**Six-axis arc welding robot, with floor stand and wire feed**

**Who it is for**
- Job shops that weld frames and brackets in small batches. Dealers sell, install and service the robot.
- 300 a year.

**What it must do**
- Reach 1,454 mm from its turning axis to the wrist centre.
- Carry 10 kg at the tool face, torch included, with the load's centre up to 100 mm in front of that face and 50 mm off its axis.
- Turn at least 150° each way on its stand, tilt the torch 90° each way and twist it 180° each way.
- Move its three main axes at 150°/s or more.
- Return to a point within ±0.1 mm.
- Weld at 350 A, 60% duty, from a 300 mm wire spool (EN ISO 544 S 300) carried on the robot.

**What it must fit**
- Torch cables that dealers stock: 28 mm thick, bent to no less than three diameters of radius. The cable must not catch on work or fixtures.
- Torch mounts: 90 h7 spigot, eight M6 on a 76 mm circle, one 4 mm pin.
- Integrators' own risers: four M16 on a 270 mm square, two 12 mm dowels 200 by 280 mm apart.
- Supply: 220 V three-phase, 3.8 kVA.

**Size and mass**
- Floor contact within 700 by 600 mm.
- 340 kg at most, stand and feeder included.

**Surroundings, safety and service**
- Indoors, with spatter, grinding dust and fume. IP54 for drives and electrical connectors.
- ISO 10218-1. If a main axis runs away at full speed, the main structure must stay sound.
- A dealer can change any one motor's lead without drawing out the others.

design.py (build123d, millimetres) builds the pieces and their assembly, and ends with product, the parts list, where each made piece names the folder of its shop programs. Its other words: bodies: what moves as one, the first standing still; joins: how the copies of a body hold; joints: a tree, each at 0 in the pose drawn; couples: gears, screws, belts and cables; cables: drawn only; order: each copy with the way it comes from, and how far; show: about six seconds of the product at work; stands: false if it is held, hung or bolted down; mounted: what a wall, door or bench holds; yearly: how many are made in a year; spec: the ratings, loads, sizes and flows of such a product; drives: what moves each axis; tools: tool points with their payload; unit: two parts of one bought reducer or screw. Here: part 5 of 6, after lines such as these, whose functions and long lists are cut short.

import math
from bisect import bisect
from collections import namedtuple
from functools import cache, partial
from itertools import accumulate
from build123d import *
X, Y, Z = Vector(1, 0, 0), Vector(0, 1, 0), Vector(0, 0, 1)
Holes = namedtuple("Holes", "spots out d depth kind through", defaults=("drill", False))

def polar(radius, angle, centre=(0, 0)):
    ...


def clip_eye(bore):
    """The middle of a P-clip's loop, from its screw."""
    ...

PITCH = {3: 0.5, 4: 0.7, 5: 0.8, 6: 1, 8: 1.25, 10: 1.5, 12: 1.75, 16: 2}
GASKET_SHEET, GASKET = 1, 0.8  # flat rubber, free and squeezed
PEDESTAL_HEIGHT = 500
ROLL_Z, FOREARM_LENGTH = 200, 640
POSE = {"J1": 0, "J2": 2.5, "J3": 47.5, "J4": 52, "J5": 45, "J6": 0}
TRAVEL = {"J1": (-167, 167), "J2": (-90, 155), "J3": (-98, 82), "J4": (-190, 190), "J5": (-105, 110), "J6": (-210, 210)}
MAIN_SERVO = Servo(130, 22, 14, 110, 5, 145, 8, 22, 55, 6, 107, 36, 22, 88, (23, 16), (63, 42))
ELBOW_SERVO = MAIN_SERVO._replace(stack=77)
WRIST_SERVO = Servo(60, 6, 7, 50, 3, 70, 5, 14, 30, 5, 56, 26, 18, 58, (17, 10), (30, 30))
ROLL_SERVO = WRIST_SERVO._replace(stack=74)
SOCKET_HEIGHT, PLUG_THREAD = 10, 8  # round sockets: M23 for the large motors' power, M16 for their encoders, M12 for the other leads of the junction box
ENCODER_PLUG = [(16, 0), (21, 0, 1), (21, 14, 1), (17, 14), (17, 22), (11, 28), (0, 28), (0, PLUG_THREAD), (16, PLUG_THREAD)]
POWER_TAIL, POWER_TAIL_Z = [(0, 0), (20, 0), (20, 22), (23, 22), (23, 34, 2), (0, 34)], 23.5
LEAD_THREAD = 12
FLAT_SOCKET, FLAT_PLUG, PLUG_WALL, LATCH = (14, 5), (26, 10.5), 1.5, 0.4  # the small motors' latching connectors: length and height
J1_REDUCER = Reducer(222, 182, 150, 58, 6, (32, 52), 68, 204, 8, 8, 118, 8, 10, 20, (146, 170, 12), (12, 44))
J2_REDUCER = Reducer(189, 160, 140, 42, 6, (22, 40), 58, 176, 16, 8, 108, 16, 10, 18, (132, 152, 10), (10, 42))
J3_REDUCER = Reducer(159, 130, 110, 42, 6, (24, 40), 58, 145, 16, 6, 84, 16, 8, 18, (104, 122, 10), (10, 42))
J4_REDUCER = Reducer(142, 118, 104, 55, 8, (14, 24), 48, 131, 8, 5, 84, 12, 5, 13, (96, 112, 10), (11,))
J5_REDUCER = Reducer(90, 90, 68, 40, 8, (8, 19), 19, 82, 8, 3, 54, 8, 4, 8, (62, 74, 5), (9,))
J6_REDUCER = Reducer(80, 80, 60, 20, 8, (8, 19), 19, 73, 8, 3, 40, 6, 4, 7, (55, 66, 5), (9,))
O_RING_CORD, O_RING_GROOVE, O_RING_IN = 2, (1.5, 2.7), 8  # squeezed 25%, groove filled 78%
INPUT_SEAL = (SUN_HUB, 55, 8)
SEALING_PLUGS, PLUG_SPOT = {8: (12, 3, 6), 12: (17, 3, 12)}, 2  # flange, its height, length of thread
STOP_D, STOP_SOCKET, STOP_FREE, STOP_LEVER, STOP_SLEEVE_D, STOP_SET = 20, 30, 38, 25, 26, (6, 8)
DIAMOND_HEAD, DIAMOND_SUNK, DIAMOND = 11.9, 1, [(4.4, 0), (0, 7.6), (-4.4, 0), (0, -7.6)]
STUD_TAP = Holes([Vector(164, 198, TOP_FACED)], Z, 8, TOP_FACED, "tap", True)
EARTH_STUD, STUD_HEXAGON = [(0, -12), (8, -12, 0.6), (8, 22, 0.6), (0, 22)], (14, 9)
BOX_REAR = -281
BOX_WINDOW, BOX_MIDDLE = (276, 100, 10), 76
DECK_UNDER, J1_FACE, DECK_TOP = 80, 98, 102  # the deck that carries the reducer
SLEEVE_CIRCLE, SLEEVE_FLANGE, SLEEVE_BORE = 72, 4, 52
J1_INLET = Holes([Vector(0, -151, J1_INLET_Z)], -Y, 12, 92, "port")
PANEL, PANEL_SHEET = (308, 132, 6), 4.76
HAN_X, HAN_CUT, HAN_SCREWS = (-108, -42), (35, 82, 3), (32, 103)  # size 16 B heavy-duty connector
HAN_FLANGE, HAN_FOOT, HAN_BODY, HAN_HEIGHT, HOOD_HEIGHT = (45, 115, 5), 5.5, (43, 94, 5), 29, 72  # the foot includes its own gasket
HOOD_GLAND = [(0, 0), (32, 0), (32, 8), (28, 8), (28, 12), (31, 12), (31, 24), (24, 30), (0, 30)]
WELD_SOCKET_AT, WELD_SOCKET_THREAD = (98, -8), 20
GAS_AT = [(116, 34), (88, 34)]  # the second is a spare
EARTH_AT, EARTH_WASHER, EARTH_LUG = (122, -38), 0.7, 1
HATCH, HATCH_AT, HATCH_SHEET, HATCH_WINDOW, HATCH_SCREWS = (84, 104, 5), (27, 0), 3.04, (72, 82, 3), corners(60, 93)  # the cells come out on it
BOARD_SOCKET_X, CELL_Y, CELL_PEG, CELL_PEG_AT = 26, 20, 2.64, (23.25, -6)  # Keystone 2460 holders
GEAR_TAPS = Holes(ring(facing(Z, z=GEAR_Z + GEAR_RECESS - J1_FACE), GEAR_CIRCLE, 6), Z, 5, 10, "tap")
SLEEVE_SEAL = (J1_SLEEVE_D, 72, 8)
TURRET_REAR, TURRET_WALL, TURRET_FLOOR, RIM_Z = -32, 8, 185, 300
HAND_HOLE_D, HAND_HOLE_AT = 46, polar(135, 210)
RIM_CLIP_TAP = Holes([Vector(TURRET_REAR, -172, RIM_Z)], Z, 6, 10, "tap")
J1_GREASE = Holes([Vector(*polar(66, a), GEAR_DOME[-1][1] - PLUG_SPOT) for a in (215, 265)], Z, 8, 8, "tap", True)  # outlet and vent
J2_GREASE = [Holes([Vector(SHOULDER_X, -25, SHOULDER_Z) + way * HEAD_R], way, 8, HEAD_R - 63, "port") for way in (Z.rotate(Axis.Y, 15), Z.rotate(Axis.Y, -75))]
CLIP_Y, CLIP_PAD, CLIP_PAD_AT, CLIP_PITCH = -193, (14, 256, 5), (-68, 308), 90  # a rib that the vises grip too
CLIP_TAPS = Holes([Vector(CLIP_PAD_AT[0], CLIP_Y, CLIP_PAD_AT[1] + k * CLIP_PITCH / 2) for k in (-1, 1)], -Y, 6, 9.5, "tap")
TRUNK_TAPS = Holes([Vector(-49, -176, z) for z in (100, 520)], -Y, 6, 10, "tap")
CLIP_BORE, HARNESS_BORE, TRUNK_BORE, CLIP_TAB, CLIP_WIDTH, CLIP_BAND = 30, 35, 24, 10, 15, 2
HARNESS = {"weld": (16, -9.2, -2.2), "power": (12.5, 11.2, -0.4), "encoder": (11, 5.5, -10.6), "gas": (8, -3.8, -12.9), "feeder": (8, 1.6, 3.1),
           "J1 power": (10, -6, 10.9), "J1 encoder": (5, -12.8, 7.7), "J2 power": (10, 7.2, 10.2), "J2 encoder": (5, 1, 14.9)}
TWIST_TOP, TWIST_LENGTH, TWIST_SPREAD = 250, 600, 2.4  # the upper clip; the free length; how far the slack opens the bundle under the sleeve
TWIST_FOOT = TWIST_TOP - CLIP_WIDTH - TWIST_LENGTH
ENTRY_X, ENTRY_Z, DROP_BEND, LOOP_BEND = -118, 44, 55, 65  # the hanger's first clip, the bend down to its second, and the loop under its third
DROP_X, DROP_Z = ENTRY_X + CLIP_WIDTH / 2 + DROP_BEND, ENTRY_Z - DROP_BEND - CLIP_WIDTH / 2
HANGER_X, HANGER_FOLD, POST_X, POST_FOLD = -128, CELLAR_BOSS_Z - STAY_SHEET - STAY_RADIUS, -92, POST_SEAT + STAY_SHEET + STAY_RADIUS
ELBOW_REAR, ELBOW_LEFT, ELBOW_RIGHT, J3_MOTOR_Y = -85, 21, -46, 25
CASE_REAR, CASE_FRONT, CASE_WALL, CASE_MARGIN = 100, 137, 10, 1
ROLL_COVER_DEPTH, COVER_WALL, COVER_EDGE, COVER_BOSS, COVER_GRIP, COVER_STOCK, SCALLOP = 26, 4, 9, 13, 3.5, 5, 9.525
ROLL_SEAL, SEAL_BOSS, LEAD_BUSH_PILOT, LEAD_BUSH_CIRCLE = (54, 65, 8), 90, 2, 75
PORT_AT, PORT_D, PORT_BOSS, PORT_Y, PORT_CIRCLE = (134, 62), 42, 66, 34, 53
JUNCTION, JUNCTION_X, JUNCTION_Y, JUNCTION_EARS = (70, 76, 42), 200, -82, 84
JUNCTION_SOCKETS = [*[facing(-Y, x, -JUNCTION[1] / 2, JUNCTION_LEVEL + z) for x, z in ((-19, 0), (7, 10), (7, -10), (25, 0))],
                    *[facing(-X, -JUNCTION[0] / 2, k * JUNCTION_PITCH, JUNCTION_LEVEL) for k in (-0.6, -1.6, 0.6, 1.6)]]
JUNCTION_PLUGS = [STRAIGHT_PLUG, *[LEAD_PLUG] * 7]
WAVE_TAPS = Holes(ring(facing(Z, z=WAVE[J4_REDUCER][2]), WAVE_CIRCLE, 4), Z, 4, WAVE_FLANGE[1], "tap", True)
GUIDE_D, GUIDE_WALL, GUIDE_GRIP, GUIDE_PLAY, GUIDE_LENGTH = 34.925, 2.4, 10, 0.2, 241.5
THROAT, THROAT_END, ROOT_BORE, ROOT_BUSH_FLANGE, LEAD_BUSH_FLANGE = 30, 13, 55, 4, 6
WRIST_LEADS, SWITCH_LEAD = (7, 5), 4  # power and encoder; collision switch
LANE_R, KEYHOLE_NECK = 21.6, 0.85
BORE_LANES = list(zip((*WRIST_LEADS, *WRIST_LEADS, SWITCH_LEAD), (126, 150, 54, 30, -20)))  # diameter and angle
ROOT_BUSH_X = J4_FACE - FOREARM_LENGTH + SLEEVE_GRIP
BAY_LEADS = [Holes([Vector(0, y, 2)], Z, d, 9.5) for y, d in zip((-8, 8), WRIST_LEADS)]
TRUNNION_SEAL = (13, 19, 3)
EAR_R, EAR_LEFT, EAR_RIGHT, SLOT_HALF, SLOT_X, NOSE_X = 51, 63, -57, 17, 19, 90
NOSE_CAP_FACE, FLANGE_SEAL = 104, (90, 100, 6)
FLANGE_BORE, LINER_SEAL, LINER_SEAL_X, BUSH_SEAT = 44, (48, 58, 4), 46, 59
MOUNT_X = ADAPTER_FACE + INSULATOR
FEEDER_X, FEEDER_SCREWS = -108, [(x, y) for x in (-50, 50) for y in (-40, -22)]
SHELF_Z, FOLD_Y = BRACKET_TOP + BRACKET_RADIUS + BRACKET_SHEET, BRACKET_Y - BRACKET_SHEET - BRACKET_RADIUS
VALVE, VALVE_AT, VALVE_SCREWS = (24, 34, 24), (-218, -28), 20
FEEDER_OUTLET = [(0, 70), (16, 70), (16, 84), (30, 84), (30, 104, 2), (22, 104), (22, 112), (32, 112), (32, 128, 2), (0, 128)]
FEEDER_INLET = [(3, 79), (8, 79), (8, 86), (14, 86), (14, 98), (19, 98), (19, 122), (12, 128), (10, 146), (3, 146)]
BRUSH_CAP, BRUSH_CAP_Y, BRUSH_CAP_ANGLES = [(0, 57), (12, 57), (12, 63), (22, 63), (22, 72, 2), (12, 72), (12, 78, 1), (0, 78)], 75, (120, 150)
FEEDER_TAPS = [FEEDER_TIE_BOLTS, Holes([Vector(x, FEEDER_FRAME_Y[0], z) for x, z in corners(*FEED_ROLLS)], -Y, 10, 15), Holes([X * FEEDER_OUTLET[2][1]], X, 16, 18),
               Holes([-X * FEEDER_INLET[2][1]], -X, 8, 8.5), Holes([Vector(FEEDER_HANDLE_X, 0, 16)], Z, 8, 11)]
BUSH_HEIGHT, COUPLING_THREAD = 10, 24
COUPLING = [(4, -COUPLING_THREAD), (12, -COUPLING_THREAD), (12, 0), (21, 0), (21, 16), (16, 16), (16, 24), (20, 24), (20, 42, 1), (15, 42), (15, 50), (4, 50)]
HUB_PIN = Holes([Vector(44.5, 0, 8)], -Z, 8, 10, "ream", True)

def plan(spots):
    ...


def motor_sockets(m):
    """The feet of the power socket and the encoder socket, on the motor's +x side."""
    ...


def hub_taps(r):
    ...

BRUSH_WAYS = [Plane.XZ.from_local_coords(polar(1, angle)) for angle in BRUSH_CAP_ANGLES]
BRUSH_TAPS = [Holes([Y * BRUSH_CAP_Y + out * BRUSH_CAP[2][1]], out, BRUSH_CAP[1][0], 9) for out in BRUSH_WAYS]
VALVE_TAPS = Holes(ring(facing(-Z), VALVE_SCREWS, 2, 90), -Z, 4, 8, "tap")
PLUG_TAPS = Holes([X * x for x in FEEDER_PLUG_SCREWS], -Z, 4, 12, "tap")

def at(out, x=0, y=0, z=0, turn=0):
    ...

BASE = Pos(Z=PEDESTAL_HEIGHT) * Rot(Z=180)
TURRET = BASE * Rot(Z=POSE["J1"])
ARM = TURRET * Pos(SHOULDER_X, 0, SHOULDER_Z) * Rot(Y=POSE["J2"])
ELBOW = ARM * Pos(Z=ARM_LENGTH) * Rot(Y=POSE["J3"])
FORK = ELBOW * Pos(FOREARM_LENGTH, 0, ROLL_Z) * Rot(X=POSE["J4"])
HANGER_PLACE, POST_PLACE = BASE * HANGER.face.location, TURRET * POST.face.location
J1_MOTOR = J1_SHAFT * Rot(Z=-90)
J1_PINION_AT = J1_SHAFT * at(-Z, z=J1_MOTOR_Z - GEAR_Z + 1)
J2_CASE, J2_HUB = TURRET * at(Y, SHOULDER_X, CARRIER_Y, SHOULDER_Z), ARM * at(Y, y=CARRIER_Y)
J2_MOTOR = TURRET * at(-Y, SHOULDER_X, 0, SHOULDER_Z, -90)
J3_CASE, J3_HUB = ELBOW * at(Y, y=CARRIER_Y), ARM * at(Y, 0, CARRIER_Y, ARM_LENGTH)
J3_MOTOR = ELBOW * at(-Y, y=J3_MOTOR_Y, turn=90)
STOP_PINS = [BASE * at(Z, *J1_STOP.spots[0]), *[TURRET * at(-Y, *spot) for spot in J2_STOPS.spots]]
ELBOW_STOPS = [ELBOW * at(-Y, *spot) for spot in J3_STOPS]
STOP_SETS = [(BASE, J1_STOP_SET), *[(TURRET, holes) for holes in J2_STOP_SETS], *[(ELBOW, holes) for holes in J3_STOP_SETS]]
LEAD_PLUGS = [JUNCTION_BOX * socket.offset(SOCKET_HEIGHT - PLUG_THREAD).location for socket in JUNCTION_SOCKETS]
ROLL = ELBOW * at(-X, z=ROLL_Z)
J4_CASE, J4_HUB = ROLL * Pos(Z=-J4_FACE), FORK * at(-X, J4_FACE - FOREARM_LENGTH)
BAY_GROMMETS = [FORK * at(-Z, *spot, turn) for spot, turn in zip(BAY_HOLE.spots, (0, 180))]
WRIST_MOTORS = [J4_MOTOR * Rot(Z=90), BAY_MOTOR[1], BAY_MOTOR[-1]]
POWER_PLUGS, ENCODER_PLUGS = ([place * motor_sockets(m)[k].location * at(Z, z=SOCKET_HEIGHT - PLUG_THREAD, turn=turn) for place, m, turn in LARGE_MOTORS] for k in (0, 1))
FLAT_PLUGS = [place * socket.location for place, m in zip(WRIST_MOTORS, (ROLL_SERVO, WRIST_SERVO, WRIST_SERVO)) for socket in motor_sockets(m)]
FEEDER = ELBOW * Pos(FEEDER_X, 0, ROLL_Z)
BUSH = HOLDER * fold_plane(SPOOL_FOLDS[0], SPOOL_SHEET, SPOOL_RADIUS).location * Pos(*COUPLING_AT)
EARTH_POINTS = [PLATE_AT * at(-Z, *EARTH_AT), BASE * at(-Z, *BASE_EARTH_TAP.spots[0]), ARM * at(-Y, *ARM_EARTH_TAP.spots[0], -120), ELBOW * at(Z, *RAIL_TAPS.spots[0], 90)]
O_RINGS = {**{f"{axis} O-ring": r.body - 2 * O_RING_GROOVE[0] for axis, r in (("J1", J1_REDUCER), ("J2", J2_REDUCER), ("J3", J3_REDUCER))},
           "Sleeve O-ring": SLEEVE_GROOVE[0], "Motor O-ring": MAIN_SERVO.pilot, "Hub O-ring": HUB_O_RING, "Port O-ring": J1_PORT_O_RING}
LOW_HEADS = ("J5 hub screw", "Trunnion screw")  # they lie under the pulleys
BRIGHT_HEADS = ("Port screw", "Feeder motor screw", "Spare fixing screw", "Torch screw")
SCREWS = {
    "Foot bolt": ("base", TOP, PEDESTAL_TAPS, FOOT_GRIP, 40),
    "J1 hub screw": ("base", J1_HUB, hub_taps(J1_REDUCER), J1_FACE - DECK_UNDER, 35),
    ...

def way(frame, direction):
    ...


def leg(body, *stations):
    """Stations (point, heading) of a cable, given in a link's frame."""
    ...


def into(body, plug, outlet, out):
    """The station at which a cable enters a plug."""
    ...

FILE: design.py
def to_large_motor(body, n):
    """Leads are counted by axis, power before encoder."""
    if n % 2:
        return into(body, ENCODER_PLUGS[n // 2], Z * ENCODER_PLUG[-3][1], Z)
    return into(body, POWER_PLUGS[n // 2], Vector(POWER_TAIL[-1][1], 0, POWER_TAIL_Z), X)


def to_small_motor(body, n):
    return into(body, FLAT_PLUGS[n], Vector(FLAT_PLUG[0], 0, FLAT_PLUG[1]) / 2, X)


def from_junction(n):
    return [("elbow", (LEAD_PLUGS[n] * Pos(Z=JUNCTION_PLUGS[n][-3][1])).position, Vector(way(LEAD_PLUGS[n], Z)))]


def lane(route, across, up):
    """One cable's place in a bundle that follows a route without twisting."""
    stations, before = [], route[0][2]
    side = (-X + before * before.X).normalized()
    for body, point, heading in route:
        side, before = side - (before + heading) * side.dot(heading) / (1 + before.dot(heading)), heading
        stations.append((body, point + side * across + heading.cross(side) * up, heading))
    return stations


def cable(d, *legs, finish="black rubber"):
    return {"d": d, "finish": finish, "through": [[body, list(point), list(heading)] for stations in legs for body, point, heading in stations]}


def curved(x, z, radius, *turns):
    """Stations of a bend about a centre, by how far they head down from +x; a negative radius bends upward."""
    return [(Vector(x, 0, z) + Z.rotate(Axis.Y, turn) * radius, X.rotate(Axis.Y, turn)) for turn in turns]


def from_plate(name, inside, *stations):
    """From a connector down the hanger, round its foot and up the axis. Between the last two clips nothing holds it, and its slack bows out under the sleeve."""
    d, x, y = HARNESS[name]
    laid = [(point + Y.cross(heading) * x + Y * y, heading) for point, heading in ON_HANGER]
    bow = (x * TWIST_SPREAD, y * TWIST_SPREAD, (TWIST_FOOT + SLEEVE_FOOT) / 2)
    return leg("base", (inside, X), *stations, *laid, (bow, Z)) + leg("turret", *[((x, y, z), Z) for z in (SLEEVE_FOOT, TWIST_TOP - CLIP_WIDTH / 2, TWIST_TOP + CLIP_WIDTH / 2)])


def to_lug(body, n):
    return [(body, (EARTH_POINTS[n] * Pos(-16, 0, EARTH_WASHER + 3)).position, Vector(way(EARTH_POINTS[n], X)))]


INSERT_X, X1_Y, X2_Y, SLEEVE_FOOT = BOX_REAR + 6, -HAN_X[0] - 8, -HAN_X[1], DECK_UNDER - SLEEVE_FLANGE
ON_HANGER = [(Vector(HANGER_X, 0, ENTRY_Z), X), *curved(DROP_X - DROP_BEND, ENTRY_Z - DROP_BEND, DROP_BEND, 0, 45, 90), (Vector(DROP_X, 0, DROP_Z - CLIP_WIDTH / 2), -Z),
             (Vector(DROP_X / 2 - LOOP_BEND, 0, (DROP_Z + TWIST_FOOT - CLIP_WIDTH) / 2), X.rotate(Axis.Y, 110)),
             *curved(-LOOP_BEND, TWIST_FOOT - CLIP_WIDTH / 2, -LOOP_BEND, 90, 45, 0, -45, -90), (Z * (TWIST_FOOT + CLIP_WIDTH / 2), Z)]
LANES = {"weld": (-6.8, 1.5), "power": (7.9, 3.7), "encoder": (5.3, -7.8), "gas": (-3.9, -10.2), "feeder": (0.6, 10.9)}
CLIP_REACH, _, CLIP_RISE = clip_eye(CLIP_BORE)
RIM_EYE = RIM_CLIP_TAP.spots[0] + clip_eye(CLIP_BORE)
SHOULDER_LOOP = [*leg("turret", ((0, -20, RIM_Z), (0, -1, 1)), ((0, -64, RIM_EYE.Z), -Y), *[(RIM_EYE + Y * k * CLIP_WIDTH / 2, -Y) for k in (1, -1)], ((75, -262, 345), (1, 0, 0.45))),
                 *leg("arm", ((-15, -235, -5), (0, 0.25, 1)))]
TRUNK_EYES = [(at(-Y, *spot) * Pos(clip_eye(TRUNK_BORE))).position for spot in TRUNK_TAPS.spots]
IN_ARM = [(TRUNK_EYES[0], Z), (Vector(-28, -166, 180), (0, 0.5, 1)), (Vector(-34, -142, 290), Z), (Vector(-34, -140, 360), Z), (Vector(-28, -164, 450), (0, -0.55, 1)), (TRUNK_EYES[1], Z)]
TRUNK_LANES = {"power": Vector(-5.6, 0), "encoder": Vector(6.3, 0), "earth": Vector(0, -9)}
ON_ARM = leg("arm", *[((p.X + CLIP_REACH, CLIP_Y - CLIP_RISE, p.Z + k), Z) for p, k in zip(CLIP_TAPS.spots, (-15, 15))])
PORT_LANES = [(-3.6, 0.4), (2.3, 6.3), (5.6, -0.7), (0.8, -6.6)]
LANE_START, LANE_BOW = CASE_REAR - GASKET - ROLL_COVER_DEPTH, 90
GLAND_X = BOX_REAR - GASKET - PANEL_SHEET - HAN_HEIGHT - HOOD_HEIGHT - HOOD_GLAND[-1][1]
JUNCTION_OUT = JUNCTION_Y - JUNCTION[2]


def trunk(name, *start):
    """Through the J1 sleeve and round the shoulder, then up the lower arm: the robot's own trunks inside it, the welding lines outside."""
    across, up = LANES[name]
    within = leg("arm", *[(point + TRUNK_LANES[name], heading) for point, heading in IN_ARM]) if name in TRUNK_LANES else []
    return from_plate(name, *start) + lane(SHOULDER_LOOP + ([] if within else ON_ARM), across, up) + within


def to_turret_motor(name, n, start, *stations):
    return cable(HARNESS[name][0], from_plate(name, (INSERT_X, *start)), leg("turret", *stations), to_large_motor("turret", n))


def through_port(n, *stations):
    x, z = PORT_AT[0] + PORT_LANES[n][0], PORT_AT[1] + PORT_LANES[n][1]
    return from_junction(n) + leg("elbow", *stations, ((x, ELBOW_RIGHT - 6, z), Y), ((x, PORT_Y + 5, z), Y))


def through_sleeve(angle):
    """Between its two keyholes a lead lies in a bow round the guide tube, with the 12 of slack that J4 takes up at either limit."""

    def spot(t):
        turn = POSE["J4"] * math.sin(math.pi * t / 2) ** 2 + LANE_BOW * math.sin(math.pi * t) ** 2
        return Vector(LANE_START + t * (FOREARM_LENGTH + ROOT_BUSH_X - LANE_START), *polar(LANE_R, angle + turn, (0, ROLL_Z)))

    bow = [(spot(k / 8), spot(k / 8 + 0.01) - spot(k / 8 - 0.01)) for k in range(8)]
    return leg("elbow", (spot(0) - X * THROAT_END, X), *bow) + leg("forearm", *[((x, *polar(LANE_R, angle)), X) for x in (ROOT_BUSH_X, ROOT_BUSH_X + THROAT_END)])


def to_wrist_motor(n, *loop):
    """It lies still as far as the bush on the roll cover, and again from the bush in the forearm's root, where it bends up into the bay."""
    (d, angle), hole = BORE_LANES[n], (FORK.inverse() * BAY_GROMMETS[n // 2] * Pos(BAY_LEADS[n % 2].spots[0])).position
    bend = [(hole + (X.rotate(Axis.Y, turn) - X) * 3.5 * d, Z.rotate(Axis.Y, turn)) for turn in (90, 45, 0)]
    return cable(d, from_junction(n + 4), leg("elbow", *loop), through_sleeve(angle), leg("forearm", *bend, (hole + Z * BAY_LEADS[0].depth, Z)), to_small_motor("forearm", n + 2))


CABLES = [
    # J1 and J2: power with brake, and encoder
    to_turret_motor("J1 power", 0, (X1_Y, 106), ((-44, -20, 326), (-1.2, -0.5, 0.6))),
    to_turret_motor("J1 encoder", 1, (X2_Y, 110), ((-52, 1, 335), (-0.7, -0.3, 0.7)), ((-128, 10, 378), (-0.2, 0.8, 0.2))),
    to_turret_motor("J2 power", 2, (X1_Y + 16, 80), ((55, 85, 340), (0.5, 0.8, 0.4))),
    to_turret_motor("J2 encoder", 3, (X2_Y + 10, 88), ((39, 70, 300), (0, 0.6, 0.3)), ((138, 142, 349), (0.8, 0.9, 0.4))),
    # Trunks to the junction box
    cable(HARNESS["power"][0], trunk("power", (INSERT_X, X1_Y, 54)), leg("elbow", ((42, -218, 90), (0.7, 0, 0.7)), ((188, JUNCTION_OUT, 206), Y))),
    cable(HARNESS["encoder"][0], trunk("encoder", (INSERT_X, X2_Y, 44)), leg("elbow", ((72, -272, 62), (0.7, 0, 0.7)), ((208, JUNCTION_OUT, 182), Y))),
    # J3 and J4, through the web and its round cover
    cable(11, through_port(0, ((166, -101, 79), (-0.95, 0.25, -0.85)), ((142, -85, 65), (-0.85, 1, -0.25))), to_large_motor("elbow", 4)),
    cable(5, through_port(1, ((207, -95, 90), (-0.45, 1, -0.9)), ((186, -80, 78), (-1, 0.1, -0.1))),
          leg("elbow", ((85, 118, 102), (-1, 0.7, 0.3)), ((26, 146, 104), (-1, 0.2, 0))), to_large_motor("elbow", 5)),
    cable(7, through_port(2, ((194, -86, 98), (-1, 0.4, -0.85)), ((155, -80, 71), (-0.95, 0.5, -0.6))),
          leg("elbow", ((157, 78, 114), (0.4, 0, 1)), ((185, 72, 150), (1, 0.2, 0.6))), to_small_motor("elbow", 0)),
    cable(5, through_port(3, ((184, -84, 65), (-1, 0.25, -0.4))), leg("elbow", ((159, 79, 101), (0.4, -0.1, 1)), ((206, 79, 148), (1, 0.05, 0.6))), to_small_motor("elbow", 1)),
    # J5 and J6, through the roll sleeve
    to_wrist_motor(0, ((80, -95, 193), (-1, 0.15, 0.05)), ((24, -46, 209), (0.05, 1, 0.25))),
    to_wrist_motor(1, ((79, -95, 177), (-1, 0.1, 0.05)), ((33, -58, 193), (-0.1, 1, 0.4))),
    to_wrist_motor(2, ((80, -94, 212), (-1, 0.15, 0)), ((21, -36, 223), (0, 1, -0.05))),
    to_wrist_motor(3, ((83, -92, 228), (-1, 0.2, 0)), ((26, -14, 234), (-0.15, 1, -0.15))),
    # Battery board to X2, with slack to draw the hatch out
    cable(3, leg("base", ((BOX_REAR + 8, -HATCH_AT[0] - BOARD_SOCKET_X, BOX_MIDDLE), X), ((BOX_REAR + 70, -12, BOX_MIDDLE + 30), Y), ((INSERT_X, X2_Y - 12, BOX_MIDDLE + 20), -X)), finish="red plastic"),
    # Protective earth: from X1 to plate and base, and from the junction box to lower arm and elbow
    *[cable(4, *legs, finish="green plastic") for legs in (
        (leg("base", ((INSERT_X, X1_Y, 42), X), ((BOX_REAR + 36, 30, 24), -Y)), to_lug("base", 0)),
        (leg("base", ((INSERT_X, X1_Y + 14, 110), X)), to_lug("base", 1)),
        (leg("elbow", ((214, JUNCTION_OUT, 210), -Y), ((52, -232, 80), (-0.7, 0, -0.7))), leg("arm", (TRUNK_EYES[1] + TRUNK_LANES["earth"], -Z)), to_lug("arm", 2)),
        (leg("elbow", ((176, -100, ROLL_Z + JUNCTION[1] / 2), Z)), to_lug("elbow", 3)))],
    # The tails of X1 and X2, toward the cabinet
    *[cable(d, leg("base", ((GLAND_X, -x, BOX_MIDDLE), -X), ((GLAND_X - 140, -x, -120), (-0.1, 0, -1)), ((GLAND_X - 150, -x, 110 - PEDESTAL_HEIGHT), -Z),
                   ((GLAND_X - 240, -x, d / 2 - PEDESTAL_HEIGHT), -X))) for x, d in zip(HAN_X, (20, 16))],
    # Welding cable, gas hose and feeder cable, clipped to the outside of the arm
    cable(HARNESS["weld"][0], trunk("weld", (BOX_REAR + 13, -WELD_SOCKET_AT[0], BOX_MIDDLE + WELD_SOCKET_AT[1])),
          leg("elbow", ((25, -195, -128), (-1, 0.1, -0.25)), ((-87, -168, -96), (-0.75, 0.3, 0.6)), ((-143, -128, -9), (-0.15, 0.35, 1)), ((-105, -98, 105), (0.65, 0.1, 0.75)), ((FEEDER_X + 94, -15, ROLL_Z), Y))),
    cable(HARNESS["gas"][0], trunk("gas", (BOX_REAR + 8, -GAS_AT[0][0], BOX_MIDDLE + GAS_AT[0][1]), ((-190, -62, 76), (1, 1.1, -0.65))),
          leg("arm", ((-34, -228, 520), Z)), leg("elbow", ((-34, -190, -16), (-0.9, 0.35, 0.3)), ((-160, -120, 100), (-0.7, 0.45, 0.55)), ((VALVE_AT[0], VALVE_AT[1] - VALVE[1] / 2, SHELF_Z + 14), Y))),
    cable(HARNESS["feeder"][0], trunk("feeder", (INSERT_X, X2_Y, 92)),
          leg("arm", ((-58, -207, 415), (-0.25, 0, 1)), ((-88, -228, 520), (0, -0.1, 1))), leg("elbow", ((-54, -222, -36), (-0.75, 0.35, 0.55)), ((-140, -45, 42), (-0.6, 0.7, 0.4)), ((-222.6, 13, 75.4), (-0.95, 0, 0.33)))),
    # Valve to the feeder's outlet block, and feeder plug to its motor and to the valve's coil
    cable(6, leg("elbow", ((VALVE_AT[0], VALVE_AT[1], SHELF_Z + VALVE[2]), Z), ((-180, -50, 184), (1, -0.15, 0.15)), ((-80, -56, 196), X), ((FEEDER_X + 66, -16, ROLL_Z), Y))),
    cable(7, leg("elbow", ((-302, 15, 116.5), (0.33, 0, 0.95)), ((-246, 34, 208), (0.7, 0.25, 0.65)), ((-196, 60, 250), (0.8, 0.35, 0.5))),
          into("elbow", FEEDER * at(BRUSH_WAYS[0], y=BRUSH_CAP_Y), (-BRUSH_CAP[-2][0] / 2, 0, BRUSH_CAP[-1][1] - 2), -X)),
    cable(4, leg("elbow", ((-286, 8, 111), (0.33, 0, 0.95)), ((VALVE_AT[0] - VALVE[0] / 2, VALVE_AT[1], SHELF_Z + 16), X))),
    # Wire conduit from the spool holder's coupling to the feeder's inlet: clear hose, long enough for the arm at full stretch
    cable(9, [("turret", (BUSH * Pos(Z=BUSH_HEIGHT + COUPLING[-1][1])).position, Vector(way(BUSH, Z)))],
          leg("arm", ((-470, 250, 620), Z), ((-455, 360, 730), Y), ((-440, 470, 620), -Z), ((-425, 360, 510), -Y), ((-370, 150, 720), (0.35, -0.4, 0.85))),
          leg("elbow", ((FEEDER_X - FEEDER_INLET[-1][1], 0, ROLL_Z), X)), finish="clear"),
    # Torch cable with wire liner, gas and current, and the collision switch's lead. It is fast only at feeder and torch: it slides in the guide tube and the wrist,
    # and its 40 of slack bow between the beams. By estimate it keeps three diameters of radius from -105 to 112 degrees of J5, whose travel therefore ends at 110. It is a wearing part.
    cable(28, leg("elbow", ((FEEDER_X + FEEDER_OUTLET[-1][1], 0, ROLL_Z), X), ((120, 0, ROLL_Z), X)),
          leg("forearm", ((ROOT_BUSH_X + GUIDE_GRIP, 0, 0), X), ((-236, -11, -17), (0.95, -0.2, 0.05)), ((-161, -15, 16), (1, 0.25, 0.9)), ((-78, 3, 46), (1, 0.05, 0))),
          leg("wrist", ((-6, 0, 9), (1, -0.04, -0.05)), ((60, 0, 0), X)), leg("flange", ((0, 0, MOUNT_X), Z))),
    cable(SWITCH_LEAD, leg("elbow", ((FEEDER_X + 84, 20, ROLL_Z + 8), X), ((24, 62, 240), (0.3, 0.4, 0.9)), ((48, 74, 290), X), ((67, 72, 250), (-0.1, -0.1, -1)), ((39, 40, 204), (-0.05, -1, -0.55))),
          through_sleeve(BORE_LANES[-1][1]), leg("forearm", ((-235, 14, -35), X), ((-100, 20, 40), X)), leg("wrist", ((SLOT_X, 6, -17), X), ((60, 6, -17), X)), leg("flange", ((6, -17, MOUNT_X), Z))),
]


# ================================================================ The product
BLUE, BLACK, STEEL = "#1479e0 paint", "#17181b paint", "steel"
IRON, CAST_ALLOY, ALLOY, MILD, STRONG = "ductile iron", "aluminium A356", "aluminium 6061-T6", "mild steel S235", "structural steel S355"  # the A356 castings are heat treated to T6
MADE = {
    (MILD, BLACK): ["Pedestal foot", "Pedestal column", "Pedestal top", "Foot gusset", "Top gusset", "Port cover", "Feeder bracket"],
    (STRONG, BLACK): ["Spool bracket"],
    (MILD, "#a9b6b6 paint"): ["Connector plate", "Battery hatch"],
    (MILD, "#dcdce4 paint"): ["Turret lid"],
    (MILD, "zinc steel"): ["Roll motor plate", "Fork motor plate", "Tie plate", "Harness hanger", "Harness post"],
    (STRONG, "blackened steel"): ["Shoulder ring", "Elbow ring"],
    (STRONG, STEEL): ["Stop pin", "Elbow stop pin"],
    (IRON, BLUE): ["Base", "Turret"],
    (CAST_ALLOY, BLUE): ["Lower arm", "Elbow housing", "Roll cover", "Forearm", "Left fork cover", "Right fork cover", "Wrist housing"],
    (ALLOY, "aluminium"): ["Roll tube", "Roll pulley", "Belt pulley", "Pulley flange", "Roll sleeve", "Guide tube", "Ear cap", "Torch adapter"],
    (ALLOY, BLACK): ["Nose cap"],
    ("case-hardening steel 16MnCr5", STEEL): ["Centre gear", "J1 pinion"],
    ("alloy steel 42CrMo4", STEEL): ["Input shaft", "Bevel pinion", "Flange shaft"],
    ("steel C45", "blackened steel"): ["J1 sleeve", "Trunnion", "Generator nut", "Wrist liner", "Spool spindle"],
    ("stainless steel 304", "stainless steel"): ["Bevel shim", "Nose shim"],
    ("acetal (POM)", "black plastic"): ["Flange bush", "Root bush", "Lead bush", "Spool hub", "Drag nut"],
    ("acetal (POM)", "white plastic"): ["Coupling bush"],
    ("phenolic laminate", "black plastic"): ["Torch insulator", "Feeder insulator"],
    ("PC", "clear"): ["Spool cover"],
    ("rubber NBR", "black rubber"): ["Plate gasket", "Hatch gasket", "Roll gasket", "Fork gasket"],
    ("foam", "black rubber"): ["Motor collar"],
    ("FR4", "green plastic"): ["Battery board"],
}


def female(*patterns):
    return [{"male": False, "d": h.d, "pitch": PITCH[h.d], "from": list(p), "to": list(p - h.out * h.depth)} for h in patterns for p in h.spots]


def thread(male, d, pitch, start, end, plane=Plane.XY):
    return [{"male": male, "d": d, "pitch": pitch, "from": list(plane.origin + plane.z_dir * start), "to": list(plane.origin + plane.z_dir * end)}]


def bought(name, finish, grams, threads=(), material="steel", **more):
    return {"bought": name, "finish": finish, "material": material, "grams": grams, **({"threads": threads} if threads else {}), **more}


def servo(prefix, name, m, finish, grams):
    power, signal = (thread(True, d, 1, 0, SOCKET_HEIGHT, socket) if m.size > WRIST_SERVO.size else [] for d, socket in zip(m.sockets, motor_sockets(m)))
    parts = (("stator", finish, []), ("rotor", STEEL, female(Holes([Z * m.reach], Z, m.key, 3 * m.key))), ("brake", BLACK, power), ("encoder", BLACK, signal))
    return {f"{prefix} {part}": bought(name, look, mass, threads) for (part, look, threads), mass in zip(parts, grams)}


def reducer(axis, name, r, parts, grams, input_threads=()):
    looks = [BLUE if axis in ("J2", "J3") else "blackened steel", STEEL, "chrome", STEEL]
    return {f"{axis} {part}": bought(name, look, mass, threads) for part, look, mass, threads in zip(parts, looks, grams, ([], female(hub_taps(r)), [], input_threads))}


def bearing(piece, name, grams):
    return {f"{piece} {part}": bought(name, "chrome", grams / 2) for part in ("inner", "outer")}


CYCLOID, STRAIN_WAVE = ("case", "carrier", "main bearing", "input gear"), ("circular spline", "flexspline", "crossed roller", "wave generator")
POWER_HAN = "heavy-duty connector 16 B with coding pins, 40 poles, male insert in the housing, 250 V 16 A"
SIGNAL_HAN = "heavy-duty connector 16 B with coding pins, 72 poles, female insert in the housing, 250 V 10 A"
FEEDER_UNIT, TORCH_UNIT = "four-roll wire feeder 24 V 80 W", "robot MIG torch 350 A at 60% with collision switch"
SOCKET_UNIT, UNION_UNIT = "insulated welding socket 50-70, 400 A", "bulkhead gas union M12x1 for 8 mm hose, with blanking plug"
BOUGHT = {
    **servo("Main", "AC servo motor 130 frame 220 V 2 kW, 9.55 N m at 2000 rpm, 3000 rpm at most, oil seal, 24 V brake, 23-bit absolute encoder", MAIN_SERVO, BLACK, (4700, 1900, 1500, 300)),
    **servo("Elbow", "AC servo motor 130 frame 220 V 1 kW, 4.8 N m at 2000 rpm, 3000 rpm at most, 24 V brake, 23-bit absolute encoder", ELBOW_SERVO, BLACK, (3200, 1300, 1500, 300)),
    **servo("Roll", "AC servo motor 60 frame 220 V 400 W, 1.27 N m at 3000 rpm, 6000 rpm at most, 24 V brake, 23-bit absolute encoder", ROLL_SERVO, "aluminium", (760, 380, 270, 60)),
    **servo("Wrist", "AC servo motor 60 frame 220 V 200 W, 0.64 N m at 3000 rpm, 6000 rpm at most, 24 V brake, 23-bit absolute encoder", WRIST_SERVO, "aluminium", (520, 260, 270, 60)),
    **reducer("J1", "hollow cycloidal reducer RV-50C, 32.54:1", J1_REDUCER, (*CYCLOID[:3], "input hub"), (6200, 6900, 450, 600), female(GEAR_TAPS)),
    **reducer("J2", "cycloidal reducer RV-80N, 101:1", J2_REDUCER, CYCLOID, (2700, 6000, 300, 400)),
    **reducer("J3", "cycloidal reducer RV-42N, 105:1", J3_REDUCER, CYCLOID, (2100, 3750, 220, 450)),
    **reducer("J4", "sealed large-bore strain wave reducer FBS-32-2UH, bore 55, 50:1", J4_REDUCER, STRAIN_WAVE, (1400, 850, 200, 650), female(WAVE_TAPS)),
    **reducer("J5", "flat cup strain wave reducer CSD-20-2UF, 100:1", J5_REDUCER, STRAIN_WAVE, (260, 140, 45, 75)),
    **reducer("J6", "flat cup strain wave reducer CSD-17-2UF, 50:1", J6_REDUCER, STRAIN_WAVE, (200, 130, 35, 55)),
    **bearing("Roll bearing", "ball bearing 6814-2RS 70 x 90 x 10", 140),
    **bearing("Support bearing", "ball bearing 6808-2RS 40 x 52 x 7", 34),
    **bearing("Flange bearing", "angular contact ball bearing 71816 80 x 100 x 10", 150),
    **{f"Input bearing {part}": bought("ball bearing 6900 C3 10 x 22 x 6", "chrome", grams) for part, grams in (("inner", 3), ("outer", 6))},
    **{piece: {"bought": f"ORING {bore:g}x{O_RING_CORD}"} for piece, bore in O_RINGS.items()},
    **{piece: bought("radial shaft seal NBR {} x {} x {}".format(*size), "black rubber", grams, material="rubber NBR") for piece, size, grams in (
        ("Sleeve seal", SLEEVE_SEAL, 20), ("Input seal", INPUT_SEAL, 20), ("Roll seal", ROLL_SEAL, 20), ("Flange seal", FLANGE_SEAL, 20), ("Liner seal", LINER_SEAL, 6), ("Trunnion seal", TRUNNION_SEAL, 1))},
    **{f"{axis} belt": bought(f"toothed belt HTD {length}-5M-9", "black rubber", length / 30, material="rubber") for axis, length in (("J4", 440), ("J5", 770), ("J6", 610))},
    "Stop buffer": bought("polyurethane sleeve 14 x 26 x 21", "black plastic", 10, material="polyurethane"),
    "Stop sleeve": bought("polyurethane sleeve 20 x 26 x 37", "black plastic", 10, material="polyurethane"),
    "Motor plug": bought("keyed angled power plug M23, 6 poles, with cable clamp, 630 V 30 A", "black plastic", 90, thread(False, MAIN_SERVO.sockets[0], 1, 0, PLUG_THREAD), "zinc"),
    "Elbow lead plug": bought("keyed straight power plug M23, 6 poles, with cable clamp, 630 V 30 A", "black plastic", 70, thread(False, MAIN_SERVO.sockets[0], 1, 0, PLUG_THREAD), "zinc"),
    "Encoder plug": bought("keyed signal plug M16, 7 poles, with cable clamp, 60 V 3 A", "black plastic", 30, thread(False, MAIN_SERVO.sockets[1], 1, 0, PLUG_THREAD), "PA6"),
    "Wrist plug": bought("keyed flat servo power plug with latch, 4 + 2 poles, 250 V 5 A, 15 A peak", "black plastic", 8, material="PA6"),
    "Wrist encoder plug": bought("keyed flat servo signal plug with latch, 7 poles, 30 V 1 A", "black plastic", 5, material="PA6"),
    "Power lead plug": bought("moulded plug M12, M-coded, 6 poles, 630 V 8 A", "black plastic", 15, thread(False, LEAD_THREAD, 1, 0, PLUG_THREAD), "PA6"),
    "Encoder lead plug": bought("moulded plug M12, A-coded, 8 poles, 30 V 2 A", "black plastic", 15, thread(False, LEAD_THREAD, 1, 0, PLUG_THREAD), "PA6"),
    "Grease nipple": bought("grease nipple DIN 71412 A M8", "brass", 4, thread(True, 8, PITCH[8], 0, -6)),
    **{piece: bought(f"flanged socket plug M{d} x {SEALING_PLUGS[d][2]} with captive NBR seal", "zinc steel", grams, thread(True, d, PITCH[d], 0, -SEALING_PLUGS[d][2]))
       for piece, d, grams in (("Sealing plug", J1_GREASE.d, 5), ("Inlet plug", J1_INLET.d, 14))},
    "Hand hole plug": bought(f"push-in NBR blanking plug {HAND_HOLE_D}", "black rubber", 11, material="rubber"),
    **{f"{prefix} {part}": bought(unit, look, grams, material=material) for prefix, unit in (("Connector", POWER_HAN), ("Signal", SIGNAL_HAN))
       for part, look, grams, material in (("housing", "#a9b6b6 paint", 190, "aluminium"), ("hood", "#a9b6b6 paint", 290, "aluminium"), ("lock", "dark grey plastic", 15, "PA6"))},
    "Welding socket": bought(SOCKET_UNIT, "brass", 130, thread(True, WELD_SOCKET_THREAD, 1.5, 0, -22), "brass"),
    "Socket insulator": bought(SOCKET_UNIT, "black plastic", 4, material="PA6-GF30"),
    "Welding socket nut": bought("lock nut M20x1.5", "brass", 16, thread(False, WELD_SOCKET_THREAD, 1.5, 0, 6), "brass"),
    "Gas union": bought(UNION_UNIT, "brass", 40, thread(True, 12, 1, 0, -14), "brass"),
    "Union plug": bought(UNION_UNIT, "brass", 6, material="brass"),
    "Gas union nut": bought("lock nut M12x1", "brass", 5, thread(False, 12, 1, 0, 4), "brass"),
    "Conduit coupling": bought("wire conduit quick coupling M12", "brass", 110, thread(True, 12, PITCH[12], 0, -COUPLING_THREAD), "brass"),
    **{piece: bought(f"cushioned P-clip {bore}", "zinc steel", round(0.7 * bore)) for piece, bore in (("Cable clip", CLIP_BORE), ("Harness clip", HARNESS_BORE), ("Trunk clip", TRUNK_BORE))},
    "Bay grommet": bought("split rubber grommet 25 for a 7 and a 5 mm cable", "black rubber", 6, material="rubber"),
    "Insulating bush": bought("glass-epoxy G-11 shoulder bush M5 x 11, collar 14 x 2.5", "black plastic", 1, material="FR4"),
    "Torch dowel": bought("insulating zirconia locating pin 6 x 16", "white plastic", 3, material="ceramic"),
    "Cover washer": bought("silicone rubber washer 24 x 42 x 1", "black rubber", 1, material="silicone"),
    "Grommet": bought("split rubber grommet 30 x 19", "black rubber", 3, material="rubber"),
    "Junction box": bought("harness distributor, two trunks to one M23 socket of 30 A and seven keyed M12 sockets", BLACK, 310,
                           [t for socket, plug in zip(JUNCTION_SOCKETS, JUNCTION_PLUGS) for t in thread(True, plug[0][0], 1, 0, SOCKET_HEIGHT, socket)], "aluminium"),

    "Feeder body": bought(FEEDER_UNIT, "aluminium", 1700, female(*FEEDER_TAPS), "aluminium"),
    "Feeder motor": bought(FEEDER_UNIT, BLACK, 1600, female(*BRUSH_TAPS)),
    "Feeder terminal": bought(FEEDER_UNIT, "zinc steel", 15, thread(True, 12, PITCH[12], BRUSH_CAP[2][1], BRUSH_CAP[0][1])),
    "Feed roll": bought(FEEDER_UNIT, STEEL, 90, thread(True, 10, PITCH[10], 10, 22)),
    "Feeder outlet": bought(FEEDER_UNIT, "brass", 200, thread(True, 16, PITCH[16], 84, 70), "brass"),
    "Feeder inlet": bought(FEEDER_UNIT, "brass", 80, thread(True, 8, PITCH[8], 86, 79), "brass"),
    "Feeder tensioner": bought(FEEDER_UNIT, "black plastic", 50, thread(True, 8, PITCH[8], 30, 7)),
    "Gas valve": bought("gas solenoid valve 24 V 5 W", "brass", 120, female(VALVE_TAPS), "brass"),
    "Feeder plug": bought("keyed feeder connector, 10 poles, 48 V 10 A", "#ece6dc plastic", 70, female(PLUG_TAPS), "PA6"),
    "Torch mount": bought(TORCH_UNIT, BLACK, 1250, material="aluminium"),
    "Torch neck": bought(TORCH_UNIT, BLACK, 300, material="copper"),
    "Gas nozzle": bought(TORCH_UNIT, "brass", 90, material="brass"),
    "Contact tip": bought(TORCH_UNIT, "copper", 45, material="copper"),
    "Flange circlip": bought("retaining ring without lugs, for a DIN 471 groove 80 x 2.5", "blackened steel", 24, material="spring steel", flexible=True),
    "Trunnion circlip": bought("retaining ring without lugs, for a DIN 472 groove 22 x 1", "blackened steel", 1, material="spring steel", flexible=True),
    "Input key": bought("parallel key DIN 6885 A 5 x 5 x 12", STEEL, 2),
    "Earth lock washer": bought("serrated lock washer DIN 6798 A 6.4", "zinc steel", 0.4, material="spring steel"),
    "Earth lug": bought("crimp ring lug M6, 4 mm2", "copper", 2, material="copper"),
    "Earth stud": bought("brass earthing stud M8", "brass", 22, thread(True, STUD_TAP.d, PITCH[STUD_TAP.d], 0, EARTH_STUD[0][1]), "brass"),
    "Spindle washer": bought("hardened clamping washer DIN 6340 M10", "zinc steel", 16),
    "Drag washer": bought("bowed spring washer 21 x 36 x 0.6, 4 high when free", "blackened steel", 3, material="spring steel", flexible=True),
    "Diamond dowel": bought(f"hardened diamond locating pin, shank 12 p6 x 11, head {DIAMOND_HEAD} x 13", STEEL, 16),
    "Spool pin": bought(f"grooved pin ISO 8740 {HUB_PIN.d} x 24", STEEL, 9),
    "Cover pin": bought("grooved pin ISO 8740 6 x 12", STEEL, 3),
    **{piece: {"bought": name} for piece, name in (
        ("Input clip", "DIN6799 8"), ("Earth nut", "ISO4032 M6"), ("Feeder nut", "ISO7040 M5"), ("Foot dowel", "ISO2338 12x24"), ("Flange dowel", "ISO2338 4x16"), ("Standoff", "STANDOFF M3x10"),
        ("Hub dowel", "ISO2338 6x16"), ("Bush washer", "ISO7089 M5"), ("Pinion set screw", "ISO4026 M6x8"), ("Pulley set screw", "ISO4026 M4x10"),
        ("Stop set screw", "ISO4026 M{}x{}".format(*STOP_SET)), ("Grease plug", "ISO4026 M8x8"))},
    **{name: {"bought": f"ISO{7380 if name in LOW_HEADS else 4762} M{holes.d}x{length}", "finish": "zinc steel" if name in BRIGHT_HEADS else "blackened steel"}
       for name, (body, frame, holes, grip, length) in SCREWS.items()},
}


def one(*pieces):
    return [f"{piece}-1" for piece in pieces]


def some(piece, *numbers):
    return [f"{piece}-{n}" for n in numbers]


def screw_set(name):
    return some(name, *range(1, len(SCREWS[name][2].spots) + 1))


def motor(prefix, n, parts=("stator", "brake", "encoder", "rotor")):
    return [f"{prefix} {part}-{n}" for part in parts]


def plugs(n):
    return [f"Motor plug-{n}", f"Encoder plug-{n}"]


def flat_plugs(n):
    return [f"Wrist plug-{n}", f"Wrist encoder plug-{n}"]


def rings(piece, n=1):
    return [f"{piece} inner-{n}", f"{piece} outer-{n}"]


def earth(n):
    return [f"Earth lock washer-{n}", f"Earth lug-{n}"]


LOWER_PLUGS = [*one("Elbow lead plug", "Power lead plug"), *some("Encoder lead plug", 1, 2)]
REAR_PLUGS = [*some("Power lead plug", 2, 3), *some("Encoder lead plug", 3, 4)]
BELT_MOTORS = {1: ("Roll", 1), 2: ("Wrist", 1), 3: ("Wrist", 2)}
BODIES = {
    "base": [],
    "turret": [*one("Turret", "Turret lid", "J1 case", "J1 O-ring", "Motor O-ring", "Sleeve seal", "J2 case", "J2 O-ring", "Input seal", "Spool bracket", "Spool cover", "Spool spindle", "Spindle washer",
                    "Cover washer", "Cover pin", "Drag washer", "Drag nut", "Coupling bush", "Conduit coupling"), *some("J1 main bearing", 1, 2), *some("J2 main bearing", 1, 2), *motor("Main", 1)[:3],
               *motor("Main", 2)[:3], *plugs(1), *plugs(2), *some("Grease plug", 1, 2), *some("Sealing plug", 1, 2), *some("Stop pin", 2, 3), *some("Stop sleeve", 2, 3),
               *some("Stop set screw", 2, 3), "Hand hole plug-1", "Cable clip-3", "Harness post-1", "Harness clip-4"],
    "arm": [*one("Lower arm", "J2 carrier", "J3 carrier", "Shoulder ring", "Elbow ring"), *some("Hub dowel", 1, 2),
            *some("Cable clip", 1, 2), *some("Trunk clip", 1, 2), *some("Hub O-ring", 1, 2), *some("Grease plug", 5, 6), *earth(3)],
    "elbow": [*one("Elbow housing", "J3 case", "J3 O-ring", "Port cover", "Grommet", "Junction box", "J4 circular spline", "J4 crossed roller", "Roll bearing outer", "J4 belt",
                   "Roll motor plate", "Motor collar", "Roll gasket", "Roll cover", "Roll seal", "Feeder bracket", "Feeder insulator", "Feeder body", "Feeder motor", "Feeder outlet", "Feeder inlet", "Feeder tensioner", "Gas valve",
                   "Feeder plug", "Tie plate", "Lead bush"), "Input seal-2", *some("J3 main bearing", 1, 2), *motor("Elbow", 1)[:3], *motor("Roll", 1)[:3], *plugs(3), *flat_plugs(1), *LOWER_PLUGS, *REAR_PLUGS,
              *some("Grease plug", 3, 4), *some("Elbow stop pin", 1, 2), *some("Stop buffer", 1, 2), *some("Stop set screw", 4, 5),
              *some("Insulating bush", 5, 6, 7, 8), *some("Bush washer", 5, 6, 7, 8), *some("Feeder nut", 1, 2, 3, 4, 5),
              *some("Feeder terminal", 1, 2), *earth(4),
              *some("Feed roll", 1, 2, 3, 4)],
    "forearm": [*one("Forearm", "J4 flexspline", "Roll sleeve", "Root bush", "Guide tube", "J5 belt", "J6 belt", "Left fork cover", "Right fork cover", "J5 flexspline", "Support bearing inner"), *motor("Wrist", 1)[:3],
                *motor("Wrist", 2)[:3], *flat_plugs(2), *flat_plugs(3), *some("Fork motor plate", 1, 2), *some("Fork gasket", 1, 2), *some("Bay grommet", 1, 2), *some("Trunnion", 1, 2),
                *some("Trunnion seal", 1, 2), *some("Trunnion circlip", 1, 2), *some("Input bearing outer", 1, 2, 3, 4)],
    "wrist": [*one("Wrist housing", "J5 circular spline", "J5 crossed roller", "J6 circular spline", "J6 crossed roller", "Ear cap", "Support bearing outer", "Nose cap", "Flange seal",
                   "Nose shim", "Wrist liner", "Grease nipple"), *some("Flange bearing outer", 1, 2), *some("Grease plug", 7, 8), "Sealing plug-3"],
    "flange": [*one("Flange shaft", "Flange circlip", "Flange dowel", "Torch adapter", "Torch insulator", "Torch mount", "Torch neck", "Gas nozzle", "Contact tip"), *some("Flange bearing inner", 1, 2),
               *one("Liner seal", "Flange bush"), *some("Torch dowel", 1, 2), *some("Insulating bush", 1, 2, 3, 4), *some("Bush washer", 1, 2, 3, 4)],
    "J1 input": one("J1 input hub", "Centre gear"),
    "J1 rotor": one("Main rotor", "J1 pinion", "Pinion set screw"),
    "J2 rotor": ["Main rotor-2", "J2 input gear-1"],
    "J3 rotor": one("Elbow rotor", "J3 input gear"),
    "J4 input": one("J4 wave generator", "Roll tube", "Roll pulley", "Roll bearing inner"),
    **{f"J{n + 3} rotor": [*motor(*BELT_MOTORS[n], ["rotor"]), f"Belt pulley-{n}", f"Pulley flange-{n}", f"Pulley set screw-{n}"] for n in (1, 2, 3)},
    **{f"J{n + 4} input": [f"J{n + 4} wave generator-1", f"Input shaft-{n}", f"Input clip-{n}", f"Input key-{n}", f"Belt pulley-{n + 3}", f"Pulley set screw-{n + 3}",
                           f"Generator nut-{n}", *some("Input bearing inner", 2 * n - 1, 2 * n)] for n in (1, 2)},
    "J6 pinion": one("J6 flexspline", "Bevel shim", "Bevel pinion"),
    "spool": one("Spool hub", "Spool pin"),
}
for screw_name, (screw_body, *_) in SCREWS.items():
    BODIES[screw_body] += screw_set(screw_name)

JOINS = [
    # MAG fillet welds
    *[["Pedestal column-1", copy, "weld"] for copy in (*one("Pedestal foot", "Pedestal top"), *some("Foot gusset", 1, 2, 3, 4), *some("Top gusset", 1, 2))],
    *[["Pedestal foot-1", copy, "weld"] for copy in some("Foot gusset", 1, 2, 3, 4)],
    *[["Pedestal top-1", copy, "weld"] for copy in some("Top gusset", 1, 2)],
    *[[copy, seat, "press"] for seat, copies in (
        ("Pedestal top-1", one("Foot dowel", "Diamond dowel")), ("Battery hatch-1", some("Standoff", 1, 2, 3, 4)), ("Turret-1", one("Sleeve seal", "Input seal", "Hand hole plug")),
        ("J2 carrier-1", ["Hub dowel-1"]), ("J3 carrier-1", ["Hub dowel-2"]),
        ("Elbow housing-1", ["Input seal-2"]), ("Roll tube-1", one("Roll bearing inner")),
        ("Trunnion-1", [*some("Input bearing outer", 1, 2), "Trunnion seal-1"]), ("Trunnion-2", [*some("Input bearing outer", 3, 4), "Trunnion seal-2"]),
        ("J5 wave generator-1", ["Generator nut-1"]), ("J6 wave generator-1", ["Generator nut-2"]), ("Torch adapter-1", some("Torch dowel", 1, 2)),
        ("Input shaft-1", some("Input bearing inner", 1, 2)), ("Input shaft-2", some("Input bearing inner", 3, 4)), ("Ear cap-1", one("Support bearing outer")),
        ("Flange shaft-1", [*some("Flange bearing inner", 1, 2), *one("Flange dowel", "Liner seal", "Flange bush")]), ("Nose cap-1", one("Flange seal")), ("Wrist housing-1", one("Wrist liner")),
        ("Roll cover-1", one("Roll seal")), ("Forearm-1", one("Roll sleeve", "Root bush")), *[(f"Belt pulley-{n}", some("Pulley flange", n)) for n in (1, 2, 3)],
        ("Spool hub-1", one("Spool pin")), ("Spool bracket-1", one("Cover pin"))) for copy in copies],
    *[[f"Stop sleeve-{n}", f"Stop pin-{n}", "glue"] for n in (1, 2, 3)], *[[f"Stop buffer-{n}", f"Elbow stop pin-{n}", "glue"] for n in (1, 2)],
    ["Motor collar-1", "Roll stator-1", "glue"], ["Grommet-1", "Port cover-1", "snap"], ["Flange circlip-1", "Flange shaft-1", "snap"],
    *[[f"Input clip-{n}", f"Input shaft-{n}", "snap"] for n in (1, 2)], *[[copy, "Forearm-1", "snap"] for copy in some("Bay grommet", 1, 2)],
    *[[f"Trunnion circlip-{n}", f"Trunnion-{n}", "snap"] for n in (1, 2)],
    *[[plug, socket, "snap"] for n, servo_copy in BELT_MOTORS.items() for plug, socket in zip(flat_plugs(n), motor(*servo_copy, ["brake", "encoder"]))],
    *[[f"{prefix} lock-{n}", copy, "snap"] for prefix in ("Connector", "Signal") for n in (1, 2) for copy in one(f"{prefix} housing", f"{prefix} hood")],
    # The wrist's caps and reducers are bedded in liquid gasket and the grease plugs in thread sealant; neither is drawn or listed
]


def hinge(name, carrier, moves, frame, axis=Z, **more):
    limits = {"range": [end - POSE[name] for end in TRAVEL[name]]} if name in TRAVEL else {}
    return {"name": name, "type": "hinge", "on": carrier, "moves": moves, "at": list(frame.position), "axis": way(frame, axis), **limits, **more}


def put(copies, frame=None, out=Z, travel=100):
    return {"put": [copies] if isinstance(copies, str) else copies, **({"from": way(frame, out), "travel": travel} if frame else {})}


def fasten(name, further=5):
    body, frame, holes, grip, length = SCREWS[name]
    return put(screw_set(name), frame, holes.out, length + further)


def group(name, *steps):
    return {"group": name, "steps": list(steps)}


def cycloid(axis):
    return [*one(f"{axis} case", f"{axis} carrier"), *some(f"{axis} main bearing", 1, 2)]


def strain_wave(axis):
    return one(*[f"{axis} {part}" for part in STRAIN_WAVE])


def belt_motor(n, *mounts):
    """A wrist motor with its plate and pulley; those in the forearm's bay take their plugs in with them."""
    place = WRIST_MOTORS[n - 1]
    plugged = [put(flat_plugs(n), place, X, 15)] if n > 1 else []
    return [group(f"J{n + 3} pulley", put(f"Belt pulley-{n}"), put(f"Pulley flange-{n}", place, Z, 20)),
            group(f"J{n + 3} motor", put(motor(*BELT_MOTORS[n])), *plugged, *[put(copy, place, Z, 40) for copy in mounts], fasten(f"J{n + 3} motor screw"),
                  put(f"@J{n + 3} pulley", place, Z, 30), put(f"Pulley set screw-{n}", place, Y, 30))]


def stop(n, pin, sleeve):
    """A stop pin with its sleeve, and the set screw that holds it."""
    place, (frame, holes) = (STOP_PINS + ELBOW_STOPS)[n - 1], STOP_SETS[n - 1]
    return [put(pin, place), put(sleeve, place), put(f"Stop set screw-{n}", frame, holes.out, 25)]


def belted(axis):
    """The belt is looped over the motor's flanged pulley and worked onto the other, with the motor slid in; the motor is then drawn back and clamped."""
    return {"put": one(f"{axis} belt"), "in_place": "wound"}


def earthed(n):
    return [put(copy, EARTH_POINTS[n - 1], Z, 30) for copy in earth(n)]


def input_cartridge(n, beam):
    """Bearings and clip go on the shaft first; all are then pressed into the trunnion from its inner side, and the circlip follows."""
    return [group(f"J{n + 4} shaft", put(f"Input shaft-{n}"), put(rings("Input bearing", 2 * n - 1), beam, -Z, 30), put(rings("Input bearing", 2 * n), beam, -Z, 30), put(f"Input clip-{n}", beam, -X, 30)),
            group(f"J{n + 4} cartridge", put(f"Trunnion-{n}"), put(f"@J{n + 4} shaft", beam, -Z, 40), put(f"Trunnion circlip-{n}", beam, -Z, 30),
                  put(f"Trunnion seal-{n}", beam, Z, 25), put(f"Input key-{n}", beam, X, 40))]


def from_side(piece, frame, holes, lift):
    """The copies on a bolt circle go in toward its axis, then down into their holes."""
    return [{"put": some(piece, n + 1), "path": [[lift * v for v in way(frame, Z)], [30 * v for v in way(frame, spot)]]} for n, spot in enumerate(plan(holes.spots))]


ORDER = [
    put("Pedestal foot-1"), put("Pedestal column-1", BASE), put(some("Foot gusset", 1, 2, 3, 4), BASE, Z, 480), put(some("Top gusset", 1, 2), BASE, Z, 120), put("Pedestal top-1", BASE),
    put(one("Foot dowel", "Diamond dowel"), BASE), put("Earth stud-1", BASE),
    group("J1 reducer", put([*cycloid("J1"), "J1 input hub-1"]), put("J1 O-ring-1", BASE), put("Centre gear-1", BASE), fasten("Centre gear screw")),
    group("base", put("Base-1"), *stop(1, "Stop pin-1", "Stop sleeve-1"), put("Port O-ring-1", BASE), put("Inlet plug-1", BASE, J1_INLET.out),
          *earthed(2), fasten("Base earth screw")),
    group("sleeve", put("J1 sleeve-1"), put("Sleeve O-ring-1", BASE, Z, 150)),
    # The harness is clipped to the hanger on the bench, drawn up through the sleeve, and clipped to the post at its marks with J1 at zero
    group("hanger", put("Harness hanger-1"), put(some("Harness clip", 1, 2, 3), HANGER_PLACE, -Z, 30), fasten("Harness clip screw")),
    group("waist", put("Turret-1"), put("Sleeve seal-1", TURRET, -Z), put("Input seal-1", TURRET, -Y), put("Hand hole plug-1", TURRET), put(some("Sealing plug", 1, 2), TURRET),
          put("Grease plug-1", TURRET, J2_GREASE[0].out), put("Grease plug-2", TURRET, J2_GREASE[1].out), put("@J1 reducer", TURRET, -Z), fasten("J1 case screw"),
          put("@base", BASE, -Z), fasten("J1 hub screw"), put("@sleeve", BASE, -Z, 240), fasten("Sleeve screw"), put("@hanger", BASE, -Z), fasten("Hanger screw"),
          put("Harness post-1", TURRET), fasten("Post screw"), put("Harness clip-4", TURRET), fasten("Post clip screw")),
    put("@waist", BASE, Z, PEDESTAL_HEIGHT), *[{"put": some("Foot bolt", *pair), "path": [[0, 0, 50], [0, 150 * side, 0]]} for pair, side in (((1, 2), -1), ((3, 4), 1))],
    group("J1 motor", put(motor("Main", 1)), put("J1 pinion-1", J1_MOTOR), put("Pinion set screw-1", J1_PINION_AT, Y), put(plugs(1), J1_MOTOR, X)),
    put("Motor O-ring-1", TURRET), put("@J1 motor", TURRET, Z, 400), fasten("J1 motor screw"),
    group("J2 reducer", put(cycloid("J2")), put("J2 O-ring-1", J2_CASE), put("Hub dowel-1", ARM, -Y)), put("@J2 reducer", TURRET, -Y), fasten("J2 case screw"),
    group("J2 motor", put(motor("Main", 2)), put("J2 input gear-1", J2_MOTOR), fasten("J2 gear screw"), put(plugs(2), J2_MOTOR, X)),
    put("@J2 motor", TURRET, Y, 200), fasten("J2 motor screw"), *stop(2, "Stop pin-2", "Stop sleeve-2"), *stop(3, "Stop pin-3", "Stop sleeve-3"),
    group("arm", put("Lower arm-1"), put(some("Hub O-ring", 1, 2), ARM, Y)),
    put("@arm", ARM, -Y, 200), put("Shoulder ring-1", ARM, -Y), fasten("J2 hub screw"), put(some("Grease plug", 5, 6), ARM, -Y), put(some("Cable clip", 1, 2), ARM, -Y), fasten("Clip screw"),
    put(some("Trunk clip", 1, 2), ARM, -Y), fasten("Trunk clip screw"), *earthed(3), fasten("Arm earth screw"),
    group("J3 reducer", put(cycloid("J3")), put("J3 O-ring-1", J3_CASE), put("Hub dowel-2", ARM, -Y)),
    group("J3 motor", put(motor("Elbow", 1)), put("J3 input gear-1", J3_MOTOR), fasten("J3 gear screw"), put(plugs(3), J3_MOTOR, X)),
    group("roll tube", put("Roll tube-1"), put(rings("Roll bearing"), ROLL)), group("J4 reducer", put(strain_wave("J4")), put("@roll tube", ROLL), *from_side("Roll tube screw", J4_CASE, WAVE_TAPS, 15)),
    *belt_motor(1, "Motor collar-1", "Roll motor plate-1"), group("port", put("Port cover-1"), put("Grommet-1", ELBOW, Y, 20)), group("roll cover", put("Roll cover-1"), put("Roll seal-1", ROLL)),
